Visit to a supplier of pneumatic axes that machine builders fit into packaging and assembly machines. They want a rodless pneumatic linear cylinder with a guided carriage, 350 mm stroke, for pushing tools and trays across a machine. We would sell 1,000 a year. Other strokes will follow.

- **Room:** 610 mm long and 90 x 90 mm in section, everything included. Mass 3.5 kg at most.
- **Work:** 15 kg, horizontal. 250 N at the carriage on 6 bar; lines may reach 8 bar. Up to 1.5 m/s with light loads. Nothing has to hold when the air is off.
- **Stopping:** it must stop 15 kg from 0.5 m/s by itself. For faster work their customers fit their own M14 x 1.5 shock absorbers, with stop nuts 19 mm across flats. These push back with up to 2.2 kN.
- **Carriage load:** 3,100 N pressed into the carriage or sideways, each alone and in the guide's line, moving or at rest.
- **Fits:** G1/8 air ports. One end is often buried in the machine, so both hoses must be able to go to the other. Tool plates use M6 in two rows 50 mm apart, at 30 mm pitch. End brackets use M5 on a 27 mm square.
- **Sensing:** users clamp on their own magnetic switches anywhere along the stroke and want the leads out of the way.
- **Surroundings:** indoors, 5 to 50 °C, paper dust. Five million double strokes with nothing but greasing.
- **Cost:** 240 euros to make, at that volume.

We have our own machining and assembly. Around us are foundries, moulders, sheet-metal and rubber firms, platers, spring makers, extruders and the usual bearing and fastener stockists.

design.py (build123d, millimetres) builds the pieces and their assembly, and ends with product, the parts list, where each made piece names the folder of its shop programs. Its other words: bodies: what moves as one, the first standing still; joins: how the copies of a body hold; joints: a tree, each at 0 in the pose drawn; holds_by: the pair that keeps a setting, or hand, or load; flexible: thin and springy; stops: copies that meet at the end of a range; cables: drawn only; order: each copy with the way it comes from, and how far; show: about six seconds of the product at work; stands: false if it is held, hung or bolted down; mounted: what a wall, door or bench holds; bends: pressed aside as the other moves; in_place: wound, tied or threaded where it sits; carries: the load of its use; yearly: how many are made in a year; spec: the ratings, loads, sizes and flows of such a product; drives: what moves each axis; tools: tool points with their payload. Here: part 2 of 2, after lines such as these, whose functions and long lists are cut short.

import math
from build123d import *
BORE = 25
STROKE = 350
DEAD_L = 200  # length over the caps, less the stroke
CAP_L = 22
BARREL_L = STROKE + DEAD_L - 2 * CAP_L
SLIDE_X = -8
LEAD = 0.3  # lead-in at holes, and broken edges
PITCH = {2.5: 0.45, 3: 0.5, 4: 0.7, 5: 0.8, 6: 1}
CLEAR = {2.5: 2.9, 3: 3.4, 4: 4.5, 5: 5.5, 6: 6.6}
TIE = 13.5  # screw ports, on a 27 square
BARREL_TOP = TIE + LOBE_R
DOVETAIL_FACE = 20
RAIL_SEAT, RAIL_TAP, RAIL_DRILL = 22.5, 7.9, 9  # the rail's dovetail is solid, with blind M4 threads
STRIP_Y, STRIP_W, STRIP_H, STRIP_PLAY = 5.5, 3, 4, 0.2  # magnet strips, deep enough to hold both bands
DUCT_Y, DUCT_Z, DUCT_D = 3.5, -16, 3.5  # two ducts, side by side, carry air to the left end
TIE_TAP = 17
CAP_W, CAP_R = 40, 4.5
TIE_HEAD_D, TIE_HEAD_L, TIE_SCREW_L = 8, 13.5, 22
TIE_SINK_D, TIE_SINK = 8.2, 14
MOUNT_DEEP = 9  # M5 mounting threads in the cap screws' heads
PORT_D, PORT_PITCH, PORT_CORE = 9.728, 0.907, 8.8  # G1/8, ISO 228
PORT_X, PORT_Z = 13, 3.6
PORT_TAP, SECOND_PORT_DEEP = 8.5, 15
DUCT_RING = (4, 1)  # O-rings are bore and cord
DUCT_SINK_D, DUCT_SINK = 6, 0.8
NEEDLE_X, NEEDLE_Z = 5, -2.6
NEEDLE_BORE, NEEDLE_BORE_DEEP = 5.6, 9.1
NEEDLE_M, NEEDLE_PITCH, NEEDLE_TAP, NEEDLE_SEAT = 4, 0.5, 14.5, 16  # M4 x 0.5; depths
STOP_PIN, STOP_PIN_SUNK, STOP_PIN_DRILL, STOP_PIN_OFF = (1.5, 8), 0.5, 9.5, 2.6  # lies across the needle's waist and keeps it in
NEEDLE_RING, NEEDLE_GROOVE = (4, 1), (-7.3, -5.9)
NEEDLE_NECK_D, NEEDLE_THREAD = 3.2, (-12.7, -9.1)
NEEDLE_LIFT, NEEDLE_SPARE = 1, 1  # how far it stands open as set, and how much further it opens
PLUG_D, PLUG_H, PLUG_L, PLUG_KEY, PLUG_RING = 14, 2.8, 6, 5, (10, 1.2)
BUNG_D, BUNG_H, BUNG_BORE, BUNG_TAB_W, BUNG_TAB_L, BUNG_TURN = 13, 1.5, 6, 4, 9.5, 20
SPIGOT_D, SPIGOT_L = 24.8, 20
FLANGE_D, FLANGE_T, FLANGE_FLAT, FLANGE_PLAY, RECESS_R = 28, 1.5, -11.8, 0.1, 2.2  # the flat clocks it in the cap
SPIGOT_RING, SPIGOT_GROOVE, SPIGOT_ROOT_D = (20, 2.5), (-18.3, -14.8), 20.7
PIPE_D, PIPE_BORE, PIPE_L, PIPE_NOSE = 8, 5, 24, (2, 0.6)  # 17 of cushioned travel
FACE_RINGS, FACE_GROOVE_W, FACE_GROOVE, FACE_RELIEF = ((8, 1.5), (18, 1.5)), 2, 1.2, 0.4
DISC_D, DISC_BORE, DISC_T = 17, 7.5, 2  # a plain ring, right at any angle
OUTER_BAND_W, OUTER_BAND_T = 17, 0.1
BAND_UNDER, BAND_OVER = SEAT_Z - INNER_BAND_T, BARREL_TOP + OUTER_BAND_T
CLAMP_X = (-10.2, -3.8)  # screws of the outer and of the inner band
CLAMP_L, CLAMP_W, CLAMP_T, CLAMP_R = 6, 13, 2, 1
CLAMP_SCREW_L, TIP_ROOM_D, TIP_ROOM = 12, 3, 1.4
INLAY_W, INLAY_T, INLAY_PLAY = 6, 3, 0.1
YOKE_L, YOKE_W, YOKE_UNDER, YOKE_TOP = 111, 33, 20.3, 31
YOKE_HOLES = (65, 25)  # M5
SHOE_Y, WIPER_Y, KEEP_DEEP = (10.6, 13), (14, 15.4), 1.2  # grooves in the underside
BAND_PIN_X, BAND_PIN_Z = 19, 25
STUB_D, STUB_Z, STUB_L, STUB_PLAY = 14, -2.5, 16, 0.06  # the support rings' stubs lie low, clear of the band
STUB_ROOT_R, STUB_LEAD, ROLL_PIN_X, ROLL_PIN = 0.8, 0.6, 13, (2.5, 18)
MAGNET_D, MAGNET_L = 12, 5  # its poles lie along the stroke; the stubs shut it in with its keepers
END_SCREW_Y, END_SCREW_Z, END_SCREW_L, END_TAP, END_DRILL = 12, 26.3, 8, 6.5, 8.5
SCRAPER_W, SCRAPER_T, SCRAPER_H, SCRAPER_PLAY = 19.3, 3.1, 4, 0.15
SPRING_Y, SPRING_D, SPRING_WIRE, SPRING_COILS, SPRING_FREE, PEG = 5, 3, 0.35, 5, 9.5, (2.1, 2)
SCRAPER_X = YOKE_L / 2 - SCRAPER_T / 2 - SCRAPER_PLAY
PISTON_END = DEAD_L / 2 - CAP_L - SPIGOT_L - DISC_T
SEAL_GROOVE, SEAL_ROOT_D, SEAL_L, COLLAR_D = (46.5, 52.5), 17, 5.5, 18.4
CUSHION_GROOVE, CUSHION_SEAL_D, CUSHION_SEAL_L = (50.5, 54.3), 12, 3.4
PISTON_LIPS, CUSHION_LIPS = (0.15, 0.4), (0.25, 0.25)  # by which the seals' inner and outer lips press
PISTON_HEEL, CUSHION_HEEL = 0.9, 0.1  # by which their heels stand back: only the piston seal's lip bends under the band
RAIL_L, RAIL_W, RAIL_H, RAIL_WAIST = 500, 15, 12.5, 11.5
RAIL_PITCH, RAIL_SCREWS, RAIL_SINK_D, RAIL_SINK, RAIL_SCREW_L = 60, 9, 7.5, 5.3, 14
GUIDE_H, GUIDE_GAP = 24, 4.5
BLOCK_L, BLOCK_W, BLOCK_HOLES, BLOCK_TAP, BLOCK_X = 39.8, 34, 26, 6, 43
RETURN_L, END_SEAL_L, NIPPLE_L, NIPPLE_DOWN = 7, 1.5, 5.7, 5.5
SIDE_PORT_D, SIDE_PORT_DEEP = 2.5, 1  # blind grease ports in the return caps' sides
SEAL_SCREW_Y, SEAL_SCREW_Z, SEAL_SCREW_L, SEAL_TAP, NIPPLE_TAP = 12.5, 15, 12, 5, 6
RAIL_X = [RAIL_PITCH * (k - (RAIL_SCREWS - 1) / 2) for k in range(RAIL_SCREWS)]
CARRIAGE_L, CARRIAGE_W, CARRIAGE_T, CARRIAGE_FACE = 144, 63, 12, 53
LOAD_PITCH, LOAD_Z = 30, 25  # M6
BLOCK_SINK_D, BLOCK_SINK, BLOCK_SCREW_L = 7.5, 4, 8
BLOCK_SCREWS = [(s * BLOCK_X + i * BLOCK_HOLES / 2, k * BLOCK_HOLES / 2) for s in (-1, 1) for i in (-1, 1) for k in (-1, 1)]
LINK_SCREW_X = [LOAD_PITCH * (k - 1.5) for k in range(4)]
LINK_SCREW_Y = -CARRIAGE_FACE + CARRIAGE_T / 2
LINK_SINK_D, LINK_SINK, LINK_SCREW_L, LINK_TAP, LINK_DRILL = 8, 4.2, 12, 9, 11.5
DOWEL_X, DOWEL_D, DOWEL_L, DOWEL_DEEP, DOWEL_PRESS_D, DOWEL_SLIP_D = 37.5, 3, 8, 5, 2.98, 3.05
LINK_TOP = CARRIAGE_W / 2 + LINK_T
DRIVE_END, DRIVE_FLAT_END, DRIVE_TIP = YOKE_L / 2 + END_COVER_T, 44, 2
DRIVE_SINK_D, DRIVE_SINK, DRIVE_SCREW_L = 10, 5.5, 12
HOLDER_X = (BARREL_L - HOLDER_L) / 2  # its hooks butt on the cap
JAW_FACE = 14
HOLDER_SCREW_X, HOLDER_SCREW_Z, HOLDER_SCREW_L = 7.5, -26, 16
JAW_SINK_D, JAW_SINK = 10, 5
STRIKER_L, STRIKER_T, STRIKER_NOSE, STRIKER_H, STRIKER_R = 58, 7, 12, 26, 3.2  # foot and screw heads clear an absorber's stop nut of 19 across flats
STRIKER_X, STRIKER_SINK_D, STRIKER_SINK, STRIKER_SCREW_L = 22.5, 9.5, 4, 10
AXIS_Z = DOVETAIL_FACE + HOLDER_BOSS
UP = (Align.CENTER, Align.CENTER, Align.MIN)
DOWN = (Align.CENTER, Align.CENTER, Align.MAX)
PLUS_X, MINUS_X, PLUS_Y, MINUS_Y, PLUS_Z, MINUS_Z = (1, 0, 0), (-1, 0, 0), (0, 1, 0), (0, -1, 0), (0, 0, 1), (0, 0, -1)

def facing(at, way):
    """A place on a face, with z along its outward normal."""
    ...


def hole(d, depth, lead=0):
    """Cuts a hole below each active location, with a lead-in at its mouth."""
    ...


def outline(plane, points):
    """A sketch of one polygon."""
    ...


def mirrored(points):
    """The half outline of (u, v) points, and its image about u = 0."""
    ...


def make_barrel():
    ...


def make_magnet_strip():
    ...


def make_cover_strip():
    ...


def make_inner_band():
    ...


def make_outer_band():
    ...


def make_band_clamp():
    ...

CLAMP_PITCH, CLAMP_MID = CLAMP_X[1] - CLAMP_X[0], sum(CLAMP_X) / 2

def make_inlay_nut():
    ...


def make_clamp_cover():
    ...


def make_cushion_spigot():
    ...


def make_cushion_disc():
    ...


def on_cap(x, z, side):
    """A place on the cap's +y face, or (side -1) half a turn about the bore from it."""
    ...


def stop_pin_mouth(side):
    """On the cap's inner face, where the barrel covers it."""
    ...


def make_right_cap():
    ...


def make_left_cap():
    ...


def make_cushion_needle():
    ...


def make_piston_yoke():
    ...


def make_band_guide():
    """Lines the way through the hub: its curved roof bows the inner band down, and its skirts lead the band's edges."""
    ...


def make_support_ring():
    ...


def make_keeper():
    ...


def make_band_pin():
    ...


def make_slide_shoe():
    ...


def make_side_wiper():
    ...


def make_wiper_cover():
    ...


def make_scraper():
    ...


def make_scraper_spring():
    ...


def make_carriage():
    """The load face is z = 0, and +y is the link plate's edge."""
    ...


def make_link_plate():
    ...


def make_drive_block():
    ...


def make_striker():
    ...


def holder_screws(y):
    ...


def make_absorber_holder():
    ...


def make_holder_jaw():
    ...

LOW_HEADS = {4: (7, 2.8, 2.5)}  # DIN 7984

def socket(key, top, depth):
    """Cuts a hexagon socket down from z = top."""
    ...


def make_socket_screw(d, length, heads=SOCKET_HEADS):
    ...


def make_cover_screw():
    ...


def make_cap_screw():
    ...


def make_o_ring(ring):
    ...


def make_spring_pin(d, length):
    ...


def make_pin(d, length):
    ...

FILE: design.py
def make_port_plug():
    with BuildPart() as plug:
        Cylinder(PLUG_D / 2, PLUG_H, align=UP)
        with BuildSketch():  # holds the O-ring
            Circle(PLUG_RING[0] / 2 + 1.2 * PLUG_RING[1])
        extrude(amount=0.8 * PLUG_RING[1], mode=Mode.SUBTRACT)
        with Locations((0, 0, PLUG_H)):
            Cylinder(PORT_D / 2, PLUG_H + PLUG_L, align=DOWN)
        chamfer(plug.edges().group_by(Axis.Z)[0] + plug.edges().group_by(Axis.Z)[-1], 0.5)
        socket(PLUG_KEY, PLUG_H, 5)
    return plug.part


def make_shipping_plug():
    with BuildPart() as plug:
        with BuildSketch():
            Circle(BUNG_D / 2)
            with Locations((BUNG_TAB_L, 0)):
                SlotOverall(BUNG_TAB_L, BUNG_TAB_W, align=(Align.MAX, Align.CENTER))
            fillet(vertices().filter_by(lambda v: abs(math.hypot(v.X, v.Y) - BUNG_D / 2) < 0.01 and abs(v.Y) > 1), 1.5)
        extrude(amount=BUNG_H)
        chamfer(plug.edges().group_by(Axis.Z)[-1], LEAD)
        Cone(PORT_CORE / 2 - 0.3, PORT_D / 2 + 0.02, PLUG_L, align=DOWN)
        with Locations((0, 0, BUNG_H)):
            hole(BUNG_BORE, PLUG_L + BUNG_H - 1, LEAD)
    return plug.part


def lip_seal(bore, outside, length, lips, heel):
    """A U-cup along x, its heel at x = 0 and its lips pressing on both sides."""
    r0, r1 = bore / 2, outside / 2
    wide = r1 - r0
    section = [(0, r0), (0.8 * length, r0 - lips[0]), (length, r0 + 0.05 * wide), (length, r0 + 0.25 * wide), (0.55 * length, r0 + 0.35 * wide), (0.55 * length, r1 - 0.45 * wide),
               (length, r1 - 0.2 * wide), (length, r1), (0.85 * length, r1 + lips[1]), (0.45 * length, r1 - heel), (0, r1 - heel)]
    with BuildPart() as seal:
        revolve(outline(Plane.XY, section), Axis.X)
    return seal.part


def make_piston_seal():
    """Round, so it is right at any angle: its lip bends in where it passes under the band."""
    return lip_seal(SEAL_ROOT_D, BORE, SEAL_L, PISTON_LIPS, PISTON_HEEL)


def make_cushion_seal():
    return lip_seal(PIPE_D, CUSHION_SEAL_D, CUSHION_SEAL_L, CUSHION_LIPS, CUSHION_HEEL)


def rail_section(play):
    wide, waist, top = RAIL_W / 2 + play, RAIL_WAIST / 2 + play, RAIL_H + play
    return outline(Plane.YZ, mirrored([(wide, -play), (wide, 3.5), (waist, 5.3), (waist, 7.7), (wide, 9.2), (wide, 10.6 + play), (wide - 1.2, top)]))


def make_rail():
    with BuildPart() as rail:
        extrude(rail_section(0), RAIL_L / 2, both=True)
        with Locations(*[(x, 0, RAIL_H) for x in RAIL_X]):
            hole(CLEAR[4], RAIL_H)
            hole(RAIL_SINK_D, RAIL_SINK)
    return rail.part


def saddle(length, inset, play):
    """A length of runner block astride the rail, from x = 0."""
    with BuildPart() as part:
        with Locations((0, 0, GUIDE_GAP)):
            Box(length, BLOCK_W - 2 * inset, GUIDE_H - GUIDE_GAP - inset, align=(Align.MIN, Align.CENTER, Align.MIN))
        chamfer(part.edges().filter_by(Axis.X), 0.5 + inset)
        extrude(rail_section(play), length, both=True, mode=Mode.SUBTRACT)
    return part.part


def make_runner_block():
    with BuildPart() as block:
        with Locations((-BLOCK_L / 2, 0, 0)):
            add(saddle(BLOCK_L, 0, 0.05))
        with Locations((0, 0, GUIDE_H)):
            with GridLocations(BLOCK_HOLES, BLOCK_HOLES, 2, 2):
                hole(4, BLOCK_TAP)
        with Locations(*[facing((end * BLOCK_L / 2, s * SEAL_SCREW_Y, SEAL_SCREW_Z), (end, 0, 0)) for end in (1, -1) for s in (1, -1)]):
            hole(2.5, SEAL_TAP)
    return block.part


def block_end(length, inset, play, grease_d):
    with BuildPart() as end:
        add(saddle(length, inset, play))
        with Locations(*[facing((length, s * SEAL_SCREW_Y, SEAL_SCREW_Z), PLUS_X) for s in (1, -1)]):
            hole(CLEAR[2.5], length)
        with Locations(facing((length, 0, GUIDE_H - NIPPLE_DOWN), PLUS_X)):
            hole(grease_d, NIPPLE_TAP)
    return end.part


def make_return_cap():
    inset = 0.4
    with BuildPart() as cap:
        add(block_end(RETURN_L, inset, 0.3, 4))
        with Locations(*[facing((RETURN_L / 2, s * (BLOCK_W / 2 - inset), GUIDE_H - NIPPLE_DOWN), (0, s, 0)) for s in (1, -1)]):
            hole(SIDE_PORT_D, SIDE_PORT_DEEP)
    return cap.part


def make_end_seal():
    return block_end(END_SEAL_L, 0.6, 0.1, CLEAR[4])


def make_seal_screw():
    with BuildPart() as screw:
        Cylinder(4.7 / 2, 1.4, align=UP)
        fillet(screw.edges().group_by(Axis.Z)[-1], 1)
        Cylinder(2.5 / 2, SEAL_SCREW_L, align=DOWN)
        chamfer(screw.edges().group_by(Axis.Z)[0], LEAD)
        socket(1.5, 1.4, 1)
    return screw.part


def make_grease_nipple():
    with BuildPart() as nipple:
        with BuildSketch():
            RegularPolygon(3, 6, major_radius=False)
        extrude(amount=2)
        revolve(outline(Plane.XZ, [(0.6, 2), (1.6, 2), (1.6, 3), (2.2, 3.8), (2.2, 4.5), (1.4, NIPPLE_L), (0.6, NIPPLE_L)]), Axis.Z)
        Cylinder(4 / 2, NIPPLE_TAP, align=DOWN)
    return nipple.part


if __name__ == "__main__":
    bore = Pos(0, 0, AXIS_Z)
    halves = [Rot(0, 0, 0), Rot(0, 0, 180)]
    right, left = ends = [bore * half * Pos(BARREL_L / 2, 0, 0) for half in halves]
    slide = bore * Pos(SLIDE_X, 0, 0)
    sides = [slide * half for half in halves]
    rail_seat = Pos(0, -RAIL_SEAT, 0) * Rot(90, 0, 0)
    blocks = [slide * rail_seat * half * Pos(BLOCK_X, 0, 0) for half in halves]
    load_face = slide * Pos(0, -CARRIAGE_FACE, 0) * Rot(90, 0, 0)
    carriage_back = CARRIAGE_T - CARRIAGE_FACE
    holders = [bore * Pos(s * HOLDER_X, 0, 0) for s in (1, -1)]
    needles = [right * on_cap(NEEDLE_X, NEEDLE_Z, 1), left * on_cap(NEEDLE_X, NEEDLE_Z, -1)]
    plugged = [end * on_cap(PORT_X, PORT_Z, -1) for end in ends]
    clamps = [end * Pos(x, 0, BARREL_TOP + lift) for end in ends for x, lift in zip(CLAMP_X, (OUTER_BAND_T, 0))]
    scrapers = [side * Pos(SCRAPER_X, 0, BAND_OVER + SCRAPER_H) for side in sides]
    along_x = Rot(0, 90, 0)

    magnet_strip, spigot, disc, inlay_nut, clamp = make_magnet_strip(), make_cushion_spigot(), make_cushion_disc(), make_inlay_nut(), make_band_clamp()
    clamp_cover, needle, plug, cap_screw = make_clamp_cover(), make_cushion_needle(), make_port_plug(), make_cap_screw()
    support_ring, piston_seal, cushion_seal, keeper, band_pin = make_support_ring(), make_piston_seal(), make_cushion_seal(), make_keeper(), make_band_pin()
    shoe, wiper, wiper_cover, cover_screw, scraper, spring = make_slide_shoe(), make_side_wiper(), make_wiper_cover(), make_cover_screw(), make_scraper(), make_scraper_spring()
    block, return_cap, end_seal, nipple = make_runner_block(), make_return_cap(), make_end_seal(), make_grease_nipple()
    drive_block, holder, jaw, seal_screw = make_drive_block(), make_absorber_holder(), make_holder_jaw(), make_seal_screw()
    spigot_ring, inner_ring, outer_ring, duct_ring, needle_ring, plug_ring = map(make_o_ring, (SPIGOT_RING, *FACE_RINGS, DUCT_RING, NEEDLE_RING, PLUG_RING))
    clamp_screw, rail_screw, block_screw = make_socket_screw(2.5, CLAMP_SCREW_L), make_socket_screw(4, RAIL_SCREW_L), make_socket_screw(4, BLOCK_SCREW_L, LOW_HEADS)
    link_screw, drive_screw = make_socket_screw(4, LINK_SCREW_L), make_socket_screw(5, DRIVE_SCREW_L)
    holder_screw, striker_screw = make_socket_screw(5, HOLDER_SCREW_L), make_socket_screw(5, STRIKER_SCREW_L)
    roll_pin, stop_pin, dowel = make_spring_pin(*ROLL_PIN), make_spring_pin(*STOP_PIN), make_pin(DOWEL_D, DOWEL_L)

    assembly = Compound(children=[
        bore * make_barrel(),  # Barrel-1
        *[bore * Pos(0, s * STRIP_Y, BARREL_TOP - STRIP_H - STRIP_PLAY + 0.03) * magnet_strip for s in (1, -1)],  # Magnet strip
        bore * Pos(0, DOVETAIL_FACE, 0) * make_cover_strip(),  # Cover strip-1
        bore * Pos(0, 0, BAND_UNDER) * make_inner_band(),  # Inner band-1
        bore * Pos(0, 0, BARREL_TOP) * make_outer_band(),  # Outer band-1
        *[end * spigot for end in ends],  # Cushion spigot
        *[end * Pos(sum(SPIGOT_GROOVE) / 2, 0, 0) * along_x * spigot_ring for end in ends],  # Spigot O-ring
        *[end * Pos(FLANGE_T - FACE_GROOVE / 2, 0, 0) * along_x * inner_ring for end in ends],  # Inner cap O-ring
        *[end * Pos(FLANGE_T - FACE_GROOVE / 2, 0, 0) * along_x * outer_ring for end in ends],  # Outer cap O-ring
        *[end * Pos(DUCT_SINK / 2, s * DUCT_Y, DUCT_Z) * along_x * duct_ring for end in ends for s in (1, -1)],  # Duct O-ring
        *[end * Pos(-SPIGOT_L - DISC_T, 0, 0) * along_x * disc for end in ends],  # Cushion disc
        *[end * Pos(CLAMP_MID, 0, BAND_UNDER - INLAY_T) * inlay_nut for end in ends],  # Inlay nut
        *[place * clamp for place in clamps],  # Band clamp
        *[place * Pos(0, 0, CLAMP_T) * clamp_screw for place in clamps],  # Clamp screw
        *[end * Pos(0, 0, BAND_OVER) * clamp_cover for end in ends],  # Clamp cover
        right * make_right_cap(),  # Right cap-1
        left * make_left_cap(),  # Left cap-1
        *[end * facing((CAP_L - TIE_SINK, i * TIE, k * TIE), PLUS_X) * cap_screw for end in ends for i in (1, -1) for k in (1, -1)],  # Cap screw
        *[place * needle for place in needles],  # Cushion needle
        *[place * Pos(0, 0, sum(NEEDLE_GROOVE) / 2) * needle_ring for place in needles],  # Needle O-ring
        *[end * stop_pin_mouth(side) * Pos(0, 0, -STOP_PIN_SUNK) * stop_pin for end, side in zip(ends, (1, -1))],  # Needle stop pin
        *[place * plug for place in plugged],  # Port plug
        *[place * Pos(0, 0, 0.4 * PLUG_RING[1]) * plug_ring for place in plugged],  # Plug O-ring
        right * Pos(PORT_X, CAP_W / 2, PORT_Z) * Rot(-90, 0, 0) * Rot(0, 0, BUNG_TURN) * make_shipping_plug(),  # Shipping plug-1
        bore * rail_seat * make_rail(),  # Rail-1
        *[bore * rail_seat * Pos(x, 0, RAIL_H - RAIL_SINK) * rail_screw for x in RAIL_X],  # Rail screw
        *[place * holder for place in holders],  # Absorber holder
        *[place * jaw for place in holders],  # Holder jaw
        *[place * facing(at, PLUS_Y) * holder_screw for place in holders for at in holder_screws(JAW_FACE - JAW_SINK)],  # Holder screw
        slide * make_piston_yoke(),  # Piston yoke-1
        slide * make_band_guide(),  # Band guide-1
        *[side * support_ring for side in sides],  # Support ring
        *[side * facing((ROLL_PIN_X, ROLL_PIN[1] / 2, STUB_Z), PLUS_Y) * roll_pin for side in sides],  # Spring pin
        *[side * Pos(SEAL_GROOVE[0], 0, 0) * piston_seal for side in sides],  # Piston seal
        *[side * Pos(CUSHION_GROOVE[0], 0, 0) * cushion_seal for side in sides],  # Cushion seal
        slide * facing((-MAGNET_L / 2, 0, STUB_Z), PLUS_X) * make_pin(MAGNET_D, MAGNET_L),  # Switch magnet-1
        *[side * facing((MAGNET_L / 2, 0, STUB_Z), PLUS_X) * keeper for side in sides],  # Keeper
        *[slide * facing((s * BAND_PIN_X, YOKE_W / 2, BAND_PIN_Z), PLUS_Y) * band_pin for s in (1, -1)],  # Band pin
        *[side * Pos(0, sum(SHOE_Y) / 2, 0) * shoe for side in sides],  # Slide shoe
        *[side * wiper for side in sides],  # Side wiper
        *[place * scraper for place in scrapers],  # Scraper
        *[place * Pos(0, s * SPRING_Y, 0) * spring for place in scrapers for s in (1, -1)],  # Scraper spring
        *[side * Pos(YOKE_L / 2, 0, 0) * wiper_cover for side in sides],  # Wiper cover
        *[side * facing((DRIVE_END, s * END_SCREW_Y, END_SCREW_Z), PLUS_X) * cover_screw for side in sides for s in (1, -1)],  # Cover screw
        *[side * Pos(0, 0, YOKE_TOP) * drive_block for side in sides],  # Drive block
        *[side * Pos(YOKE_HOLES[0] / 2, s * YOKE_HOLES[1] / 2, LINK_TOP - DRIVE_SINK) * drive_screw for side in sides for s in (1, -1)],  # Drive screw
        *[place * block for place in blocks],  # Runner block
        *[place * half * Pos(BLOCK_L / 2, 0, 0) * return_cap for place in blocks for half in halves],  # Return cap
        *[place * half * Pos(BLOCK_L / 2 + RETURN_L, 0, 0) * end_seal for place in blocks for half in halves],  # End seal
        *[place * half * facing((BLOCK_L / 2 + RETURN_L + END_SEAL_L, s * SEAL_SCREW_Y, SEAL_SCREW_Z), PLUS_X) * seal_screw for place in blocks for half in halves for s in (1, -1)],  # Seal screw
        *[place * facing((BLOCK_L / 2 + RETURN_L + END_SEAL_L, 0, GUIDE_H - NIPPLE_DOWN), PLUS_X) * nipple for place in blocks],  # Grease nipple
        load_face * make_carriage(),  # Carriage-1
        *[load_face * Pos(x, y, -BLOCK_SINK) * block_screw for x, y in BLOCK_SCREWS],  # Block screw
        slide * Pos(0, carriage_back, 0) * make_striker(),  # Striker-1
        *[slide * facing((s * STRIKER_X, carriage_back + STRIKER_T - STRIKER_SINK, -LOAD_Z), PLUS_Y) * striker_screw for s in (1, -1)],  # Striker screw
        slide * Pos(0, 0, CARRIAGE_W / 2) * make_link_plate(),  # Link plate-1
        *[slide * Pos(s * DOWEL_X, LINK_SCREW_Y, (CARRIAGE_W - DOWEL_L) / 2) * dowel for s in (1, -1)],  # Dowel
        *[slide * Pos(x, LINK_SCREW_Y, LINK_TOP - LINK_SINK) * link_screw for x in LINK_SCREW_X],  # Link screw
    ])


def copies(name, count, first=1):
    return [f"{name}-{k}" for k in range(first, first + count)]


def made(name, material, finish, **more):
    return {name: {"folder": name.lower().replace(" ", "_"), "material": material, "finish": finish, **more}}


def put(names, way, travel):
    return {"put": names, "from": list(way), "travel": travel}


def thread(male, d, pitch, start, end):
    return {"male": male, "d": d, "pitch": pitch, "from": list(start), "to": list(end)}


def o_ring(ring):
    return {"bought": f"ORING {ring[0]}x{ring[1]}", "material": "rubber NBR", "finish": "black rubber"}


def port(end, side, depth):
    """A point in a port of the right (1) or left (-1) cap, on the +y (1) or -y face."""
    return [end * (BARREL_L / 2 + PORT_X), side * (CAP_W / 2 - depth), AXIS_Z + end * side * PORT_Z]


def chamber(end):
    return [end * STROKE / 2.5, 0, AXIS_Z]


def cushion_room(end):
    """A point between the piston's collar and the bore, at the end of the stroke."""
    return [end * (STROKE / 2 + PISTON_END - 1), 0, AXIS_Z - (COLLAR_D + BORE) / 4]


def piston_end_steps(k):
    way = (PLUS_X, MINUS_X)[k - 1]
    seals = [f"Cushion seal-{k}", "Piston seal-1"] if k == 1 else [f"Cushion seal-{k}"]
    return [{"group": f"piston end {k}", "steps": [{"put": [f"Support ring-{k}"]}, *[put([seal], way, 15) for seal in seals]]},
            put([f"@piston end {k}"], way, 55), put([f"Spring pin-{k}"], PLUS_Y, 25)]


def clamp_steps(first):
    """Clamps 2 and 4 hold the inner band, 1 and 3 the outer."""
    return [put([f"{name}-{first}", f"{name}-{first + 2}"], PLUS_Z, travel) for name, travel in (("Band clamp", 10), ("Clamp screw", 20))]


def spigot_steps(k):
    out, inward = ((PLUS_X, MINUS_X), (MINUS_X, PLUS_X))[k - 1]
    return [{"group": f"spigot {k}", "steps": [{"put": [f"Cushion spigot-{k}"]}, put([f"Spigot O-ring-{k}"], inward, 35), put([f"Cushion disc-{k}"], inward, 30),
                                               put([f"Inlay nut-{k}"], PLUS_Z, 10), put([f"Inner cap O-ring-{k}", f"Outer cap O-ring-{k}"], out, 10)]},
            put([f"@spigot {k}"], out, 50)]


def cap_steps(k):
    cap, out, inward = (("Right cap-1", PLUS_X, MINUS_X), ("Left cap-1", MINUS_X, PLUS_X))[k - 1]
    return [{"group": f"needle {k}", "steps": [{"put": [f"Cushion needle-{k}"]}, put([f"Needle O-ring-{k}"], MINUS_Y, 20)]},
            {"group": f"cap {k}", "steps": [{"put": [cap]}, put(copies("Duct O-ring", 2, 2 * k - 1), inward, 10), put([f"@needle {k}"], PLUS_Y, 20), put([f"Needle stop pin-{k}"], inward, 12)]},
            put([f"@cap {k}"], out, 15), put(copies("Cap screw", 4, 4 * k - 3), out, 40)]


def scraper_steps(k):
    out = (PLUS_X, MINUS_X)[k - 1]
    return [{"group": f"scraper {k}", "steps": [{"put": [f"Scraper-{k}"]}, put(copies("Scraper spring", 2, 2 * k - 1), PLUS_Z, 10)]},
            put([f"@scraper {k}"], out, 10), put([f"Wiper cover-{k}"], out, 10), put(copies("Cover screw", 2, 2 * k - 1), out, 12)]


def plug_steps(k):
    out, inward = ((MINUS_Y, PLUS_Y), (PLUS_Y, MINUS_Y))[k - 1]
    return [{"group": f"plug {k}", "steps": [{"put": [f"Port plug-{k}"]}, put([f"Plug O-ring-{k}"], inward, 10)]}, put([f"@plug {k}"], out, 12)]


def runner(k):
    return [f"Runner block-{k}", *copies("Return cap", 2, 2 * k - 1), *copies("End seal", 2, 2 * k - 1), *copies("Seal screw", 4, 4 * k - 3), f"Grease nipple-{k}"]


ALUMINIUM, PROFILE, ACETAL = "aluminium 6061-T6", "aluminium 6063-T6", "acetal (POM)"
SILVER, BLACK = "anodised aluminium", "black paint"
GUIDE = "profile rail 15, low series, 500 long, with two carriages, 7.8 kN each"
TRAVEL = [-STROKE / 2 - SLIDE_X, STROKE / 2 - SLIDE_X]
NEEDLE_TURNS = 360 * NEEDLE_LIFT / NEEDLE_PITCH
NEEDLE_OUT = 360 * NEEDLE_SPARE / NEEDLE_PITCH

product = {
    "name": "Rodless band cylinder, 25 x 350, with ball rail guide",
    "yearly": 1000,
    "pieces": {
        **made("Barrel", PROFILE, SILVER, threads=[thread(False, 5, PITCH[5], (e * BARREL_L / 2, i * TIE, k * TIE), (e * (BARREL_L / 2 - TIE_TAP), i * TIE, k * TIE)) for e in (1, -1) for i in (1, -1) for k in (1, -1)]
               + [thread(False, 4, PITCH[4], (x, -RAIL_SEAT, 0), (x, RAIL_TAP - RAIL_SEAT, 0)) for x in RAIL_X]),
        **made("Cover strip", "TPE", "#f9a413 plastic"),
        **made("Inner band", "stainless spring steel 301", "stainless steel", flexible=True),  # flat when free
        **made("Outer band", "stainless spring steel 301", "stainless steel", flexible=True),  # flat when free; both are full hard, and so magnetic
        **made("Cushion spigot", ACETAL, "black plastic"),
        **made("Cushion disc", "rubber NBR", "black rubber"),
        **made("Inlay nut", "mild steel S235", "zinc steel"),
        **made("Band clamp", "mild steel S235", "zinc steel"),
        **made("Clamp cover", "PA6", "black plastic"),
        **made("Right cap", ALUMINIUM, BLACK, threads=[thread(False, NEEDLE_M, NEEDLE_PITCH, (NEEDLE_X, CAP_W / 2 - NEEDLE_BORE_DEEP, NEEDLE_Z), (NEEDLE_X, CAP_W / 2 - NEEDLE_TAP, NEEDLE_Z))]),
        **made("Left cap", ALUMINIUM, BLACK, threads=[thread(False, NEEDLE_M, NEEDLE_PITCH, (NEEDLE_X, NEEDLE_BORE_DEEP - CAP_W / 2, -NEEDLE_Z), (NEEDLE_X, NEEDLE_TAP - CAP_W / 2, -NEEDLE_Z))]),
        **made("Cushion needle", "brass C360", "nickel", threads=[thread(True, NEEDLE_M, NEEDLE_PITCH, (0, 0, NEEDLE_THREAD[0]), (0, 0, NEEDLE_THREAD[1]))]),
        **made("Absorber holder", ALUMINIUM, SILVER),
        **made("Holder jaw", ALUMINIUM, SILVER),
        **made("Piston yoke", PROFILE, SILVER),
        **made("Band guide", ACETAL, "white plastic"),
        **made("Support ring", ACETAL, "white plastic"),
        **made("Keeper", "free-cutting steel 11SMnPb30", "zinc steel"),
        **made("Band pin", ACETAL, "white plastic"),
        **made("Slide shoe", ACETAL, "black plastic"),
        **made("Side wiper", "TPE", "black rubber"),
        **made("Scraper", ACETAL, "black plastic"),
        **made("Scraper spring", "stainless steel 304", "stainless steel"),
        **made("Wiper cover", ACETAL, "black plastic"),
        **made("Drive block", ALUMINIUM, SILVER),
        **made("Carriage", ALUMINIUM, SILVER),
        **made("Striker", ALUMINIUM, SILVER),
        **made("Link plate", ALUMINIUM, SILVER),
        "Magnet strip": {"bought": f"flexible ferrite magnet strip {STRIP_H} x {STRIP_W}, cut to length", "material": "ferrite rubber", "finish": "dark grey plastic", "grams": 22},
        "Switch magnet": {"bought": f"MAGNET {MAGNET_D}x{MAGNET_L}"},
        "Spigot O-ring": o_ring(SPIGOT_RING),
        "Inner cap O-ring": o_ring(FACE_RINGS[0]),
        "Outer cap O-ring": o_ring(FACE_RINGS[1]),
        "Duct O-ring": o_ring(DUCT_RING),
        "Needle O-ring": o_ring(NEEDLE_RING),
        "Plug O-ring": o_ring(PLUG_RING),
        "Piston seal": {"bought": "pneumatic piston lip seal 25 x 17 x 5.5, round, NBR, 16 bar", "material": "rubber NBR", "finish": "black rubber", "grams": 1.3},
        "Cushion seal": {"bought": "pneumatic cushion seal 8 x 12 x 3.4, NBR, 16 bar", "material": "rubber NBR", "finish": "black rubber", "grams": 0.2},
        "Port plug": {"bought": "blanking plug G1/8, hexagon socket 5, with O-ring groove", "material": "brass", "finish": "nickel", "grams": 6,
                      "threads": [thread(True, PORT_D, PORT_PITCH, (0, 0, 0), (0, 0, -PLUG_L))]},
        "Shipping plug": {"bought": "tapered protective plug with pull tab for G1/8", "material": "LDPE", "finish": "#c4202a plastic", "grams": 0.4},
        "Cap screw": {"bought": "cylinder cap screw M5 x 22, its hexagon socket 4 broached through an M5 mounting thread", "material": "steel 8.8", "finish": "zinc steel", "grams": 7,
                      "threads": [thread(True, 5, PITCH[5], (0, 0, 0), (0, 0, -TIE_SCREW_L)), thread(False, 5, PITCH[5], (0, 0, TIE_HEAD_L), (0, 0, TIE_HEAD_L - MOUNT_DEEP))]},
        "Rail": {"bought": GUIDE, "material": "bearing steel", "finish": "ground steel", "grams": 625},
        "Runner block": {"bought": GUIDE, "material": "bearing steel", "finish": "ground steel", "grams": 138,
                         "threads": [thread(False, 4, PITCH[4], (i * BLOCK_HOLES / 2, k * BLOCK_HOLES / 2, GUIDE_H), (i * BLOCK_HOLES / 2, k * BLOCK_HOLES / 2, GUIDE_H - BLOCK_TAP)) for i in (1, -1) for k in (1, -1)]
                         + [thread(False, 2.5, PITCH[2.5], (i * BLOCK_L / 2, k * SEAL_SCREW_Y, SEAL_SCREW_Z), (i * (BLOCK_L / 2 - SEAL_TAP), k * SEAL_SCREW_Y, SEAL_SCREW_Z)) for i in (1, -1) for k in (1, -1)]},
        "Return cap": {"bought": GUIDE, "material": ACETAL, "finish": "#11753f plastic", "grams": 4,
                       "threads": [thread(False, 4, PITCH[4], (RETURN_L, 0, GUIDE_H - NIPPLE_DOWN), (RETURN_L - NIPPLE_TAP, 0, GUIDE_H - NIPPLE_DOWN))]},
        "End seal": {"bought": GUIDE, "material": "PA6", "finish": "#a51c1c plastic", "grams": 1.5},
        "Grease nipple": {"bought": GUIDE, "material": "brass", "finish": "nickel", "grams": 1, "threads": [thread(True, 4, PITCH[4], (0, 0, 0), (0, 0, -NIPPLE_TAP))]},
        "Seal screw": {"bought": GUIDE, "material": "steel 8.8", "finish": "blackened steel", "grams": 0.5, "threads": [thread(True, 2.5, PITCH[2.5], (0, 0, 0), (0, 0, -SEAL_SCREW_L))]},
        "Clamp screw": {"bought": f"ISO4762 M2.5x{CLAMP_SCREW_L}"},
        "Cover screw": {"bought": f"ISO10642 M3x{END_SCREW_L}"},
        "Rail screw": {"bought": f"ISO4762 M4x{RAIL_SCREW_L}", "finish": "blackened steel"},
        "Block screw": {"bought": f"low head socket screw DIN 7984 M4 x {BLOCK_SCREW_L}", "material": "steel 8.8", "finish": "blackened steel", "grams": 1.3,
                        "threads": [thread(True, 4, PITCH[4], (0, 0, 0), (0, 0, -BLOCK_SCREW_L))]},
        "Link screw": {"bought": f"ISO4762 M4x{LINK_SCREW_L}", "finish": "zinc steel"},
        "Drive screw": {"bought": f"ISO4762 M5x{DRIVE_SCREW_L}", "finish": "zinc steel"},
        "Holder screw": {"bought": f"ISO4762 M5x{HOLDER_SCREW_L}", "finish": "zinc steel"},
        "Striker screw": {"bought": f"ISO4762 M5x{STRIKER_SCREW_L}", "finish": "zinc steel"},
        "Dowel": {"bought": f"ISO2338 {DOWEL_D}x{DOWEL_L}"},
        "Spring pin": {"bought": "slotted spring pin ISO 8752 2.5 x 18, heavy duty, 4.38 kN", "material": "spring steel", "finish": "oiled spring steel", "grams": 0.41, "flexible": True},  # 2.8 when free, drawn as fitted
        "Needle stop pin": {"bought": "slotted spring pin ISO 8752 1.5 x 8, heavy duty, 1.58 kN", "material": "spring steel", "finish": "oiled spring steel", "grams": 0.07, "flexible": True},  # 1.7 when free, drawn as fitted
    },
    "bodies": {
        "barrel": ["Barrel-1"],
        "carriage": ["Piston yoke-1", "Band guide-1", "Switch magnet-1", "Carriage-1", "Striker-1", "Link plate-1", *runner(1), *runner(2), *copies("Block screw", 8),
                     *[c for name in ("Support ring", "Spring pin", "Piston seal", "Cushion seal", "Keeper", "Band pin", "Slide shoe", "Side wiper", "Scraper", "Wiper cover", "Drive block", "Striker screw", "Dowel") for c in copies(name, 2)],
                     *[c for name in ("Scraper spring", "Cover screw", "Drive screw", "Link screw") for c in copies(name, 4)]],
        "right needle": ["Cushion needle-1", "Needle O-ring-1"],
        "left needle": ["Cushion needle-2", "Needle O-ring-2"],
    },
    "joins": [
        ["Cover strip-1", "Barrel-1", "snap"],
        ["Needle stop pin-1", "Right cap-1", "press"], ["Needle stop pin-2", "Left cap-1", "press"],
        ["Shipping plug-1", "Right cap-1", "press"],  # it wedges in the thread's crests, and is drawn at the major diameter
        *[join for k in (1, 2) for join in (
            [f"Magnet strip-{k}", "Barrel-1", "glue"], [f"Cushion disc-{k}", f"Cushion spigot-{k}", "press"],
            [f"Clamp cover-{k}", f"Clamp screw-{2 * k - 1}", "press"], [f"Clamp cover-{k}", f"Clamp screw-{2 * k}", "press"],
            [f"Absorber holder-{k}", "Barrel-1", "clamp"],  # holder and jaw are the two halves of one clamp on the dovetail
            [f"Keeper-{k}", "Switch magnet-1", "magnet"], [f"Band pin-{k}", "Piston yoke-1", "snap"],
            [f"Spring pin-{k}", "Piston yoke-1", "press"], [f"Dowel-{k}", "Carriage-1", "press"])],
    ],
    "joints": [
        {"name": "stroke", "type": "slide", "on": "barrel", "moves": "carriage", "at": [SLIDE_X, 0, AXIS_Z], "axis": [1, 0, 0], "range": TRAVEL},
        *[{"name": f"{hand} cushion", "type": "screw", "on": "barrel", "moves": f"{hand} needle", "at": [end * (BARREL_L / 2 + NEEDLE_X), CAP_W / 2, AXIS_Z + end * NEEDLE_Z], "axis": [0, 1, 0],
           "pitch": NEEDLE_PITCH, "range": [-NEEDLE_TURNS, NEEDLE_OUT], "holds_by": [f"Needle O-ring-{k}", f"{hand.title()} cap-1"]} for k, hand, end in ((1, "right", 1), (2, "left", -1))],
    ],
    "stops": [
        {"joint": "stroke", "at": TRAVEL[1], "between": ["Support ring-1", "Cushion disc-1"]},
        {"joint": "stroke", "at": TRAVEL[0], "between": ["Support ring-2", "Cushion disc-2"]},
        {"joint": "right cushion", "at": -NEEDLE_TURNS, "between": ["Cushion needle-1", "Right cap-1"]},
        {"joint": "left cushion", "at": -NEEDLE_TURNS, "between": ["Cushion needle-2", "Left cap-1"]},
        {"joint": "right cushion", "at": NEEDLE_OUT, "between": ["Cushion needle-1", "Needle stop pin-1"]},
        {"joint": "left cushion", "at": NEEDLE_OUT, "between": ["Cushion needle-2", "Needle stop pin-2"]},
    ],
    # The yoke peels both bands off the slot as it comes, and lays them back behind it: the wave in each band travels with it.
    "bends": [*[["Inner band-1", c] for c in ("Piston yoke-1", "Band guide-1", *copies("Support ring", 2), *copies("Piston seal", 2))],
              *[["Outer band-1", c] for c in ("Piston yoke-1", *copies("Band pin", 2), *copies("Scraper", 2), *copies("Scraper spring", 4), *copies("Wiper cover", 2))]],
    # 4.91 cm2 of piston, less 15 % for friction: 250 N at 6 bar, 333 N at 8 bar.
    "drives": [{"joint": "stroke", "by": ["Barrel-1", "Piston yoke-1"], "rated": 250, "peak": 333, "speed": 1500, "brake": False}],
    "tools": [{"on": "Carriage-1", "at": [SLIDE_X, -CARRIAGE_FACE, AXIS_Z], "payload_kg": 15}],
    # Supply: compressed air only, 8 bar at most, from the user's valve; the unit has no electric part and no cable.
    # Right chamber: the port under the shipping plug, which is pulled before use. Left chamber: the left cap's port, or the right cap's second port and the barrel's ducts.
    "cables": [],

    # Screws go in with medium threadlocker. N m: M2.5 0.5, M3 0.5, M4 2.5 (rail 3), M5 6, holders too. Seals and bore are greased.
    # Both bands are threaded through the piston on the bench, the inner one bevels down. The piston enters the barrel bare end first, is pushed on
    # until that end stands out, takes its second seal and is drawn back, so that no lip goes in edge first.
    # The inner band is held by the eyes in its tails while the spigots go in, and drawn straight by them as it is clamped; the outer band's ends are laid down after that.
    # The rail is held against its lower shoulder as it is screwed down. The drive blocks are set to the tongue with a feeler.
    "order": [
        {"put": ["Barrel-1"]}, put(copies("Magnet strip", 2), PLUS_Z, 10),
        {"group": "magnet", "steps": [{"put": ["Switch magnet-1"]}, put(["Keeper-1"], PLUS_X, 10), put(["Keeper-2"], MINUS_X, 10)]},
        {"group": "piston", "steps": [
            {"put": ["Piston yoke-1"]}, put(["Band guide-1"], PLUS_X, 85), put(["@magnet"], PLUS_X, 65), *piston_end_steps(1), *piston_end_steps(2),
            put(copies("Slide shoe", 2), PLUS_X, YOKE_L + 10), put(copies("Side wiper", 2), PLUS_X, YOKE_L + 10), put(copies("Band pin", 2), PLUS_Y, 40),
            {"put": ["Inner band-1"], "in_place": "threaded"}, {"put": ["Outer band-1"], "in_place": "threaded"}]},
        put(["@piston"], PLUS_X, BARREL_L + 20), put(["Piston seal-2"], MINUS_X, 220), *spigot_steps(1), *spigot_steps(2), *clamp_steps(2), *clamp_steps(1),
        *cap_steps(1), *cap_steps(2), *scraper_steps(1), *scraper_steps(2), put(copies("Clamp cover", 2), PLUS_Z, 12),
        put(["Rail-1"], MINUS_Y, 20), put(copies("Rail screw", RAIL_SCREWS), MINUS_Y, 25), put(runner(2), MINUS_X, 270), put(runner(1), PLUS_X, 280),
        {"group": "table", "steps": [{"put": ["Carriage-1"]}, put(copies("Dowel", 2), PLUS_Z, 12), put(["Striker-1"], PLUS_Y, 15), put(copies("Striker screw", 2), PLUS_Y, 30)]},
        put(["@table"], MINUS_Y, 40), put(copies("Block screw", 8), MINUS_Y, 20), put(["Link plate-1"], PLUS_Z, 15), put(copies("Link screw", 4), PLUS_Z, 20),
        put(copies("Drive block", 2), PLUS_Z, 15), put(copies("Drive screw", 4), PLUS_Z, 20),
        *[{"put": copies(name, 2), "path": [[0, side * 1.2, 0], [0, 0, -20]]} for name, side in (("Absorber holder", -1), ("Holder jaw", 1))], put(copies("Holder screw", 4), PLUS_Y, 25),
        put(["Cover strip-1"], PLUS_Y, 10), *plug_steps(1), *plug_steps(2), put(["Shipping plug-1"], PLUS_Y, 12),
    ],
    "show": [{"move": {"stroke": TRAVEL[1]}, "seconds": 1}, {"move": {"stroke": TRAVEL[0]}, "seconds": 1.4}, {"move": {"stroke": TRAVEL[1]}, "seconds": 1.4},
             {"move": {"stroke": TRAVEL[0]}, "seconds": 1.4}, {"move": {"stroke": 0}, "seconds": 1}],
    "carries": [{"on": ["Carriage-1"], "newtons": 150}],
    "stands": False,
    "mounted": ["Right cap-1", "Left cap-1"],
    "spec": {
        "size": [STROKE + DEAD_L, None, None],
        "grams": 3025,  # 1.80 kg, and 0.35 kg for each 100 of stroke
        "mates": [["Right cap-1", "G1/8"], ["Left cap-1", "G1/8"], ["Carriage-1", "M6"], ["Absorber holder-1", "M14x1.5"]],
        "work": [{"drive": "stroke", "by": "fluid", "out": "stroke", "travel": STROKE, "newtons": 250, "rated": 295}],  # at 6 bar: on the carriage, and on the piston
        "loads": [{"in": "Barrel-1", "bar": 8}, {"on": "Carriage-1", "newtons": 333, "way": [1, 0, 0]},
                  {"on": "Carriage-1", "newtons": 3100, "way": [0, 1, 0]}, {"on": "Carriage-1", "newtons": 3100, "way": [0, 0, -1]}],
        "flows": [{"of": "air", "bar": 8, "in": port(1, 1, PORT_TAP), "out": chamber(1), "bore": 4},
                  {"of": "air", "bar": 8, "in": port(-1, 1, PORT_TAP), "out": chamber(-1), "bore": 4},
                  {"of": "air", "bar": 8, "in": port(1, -1, PORT_TAP), "out": chamber(-1), "bore": 2.5},
                  *[{"of": "air", "bar": 8, "in": cushion_room(end), "out": port(end, 1, PORT_TAP), "bore": 0.5,  # the trapped air, past the needle
                     "open": {"stroke": stop, f"{hand} cushion": 0}, "shut": {"stroke": stop, f"{hand} cushion": -NEEDLE_TURNS}} for hand, end, stop in (("right", 1, TRAVEL[1]), ("left", -1, TRAVEL[0]))]],
    },
}
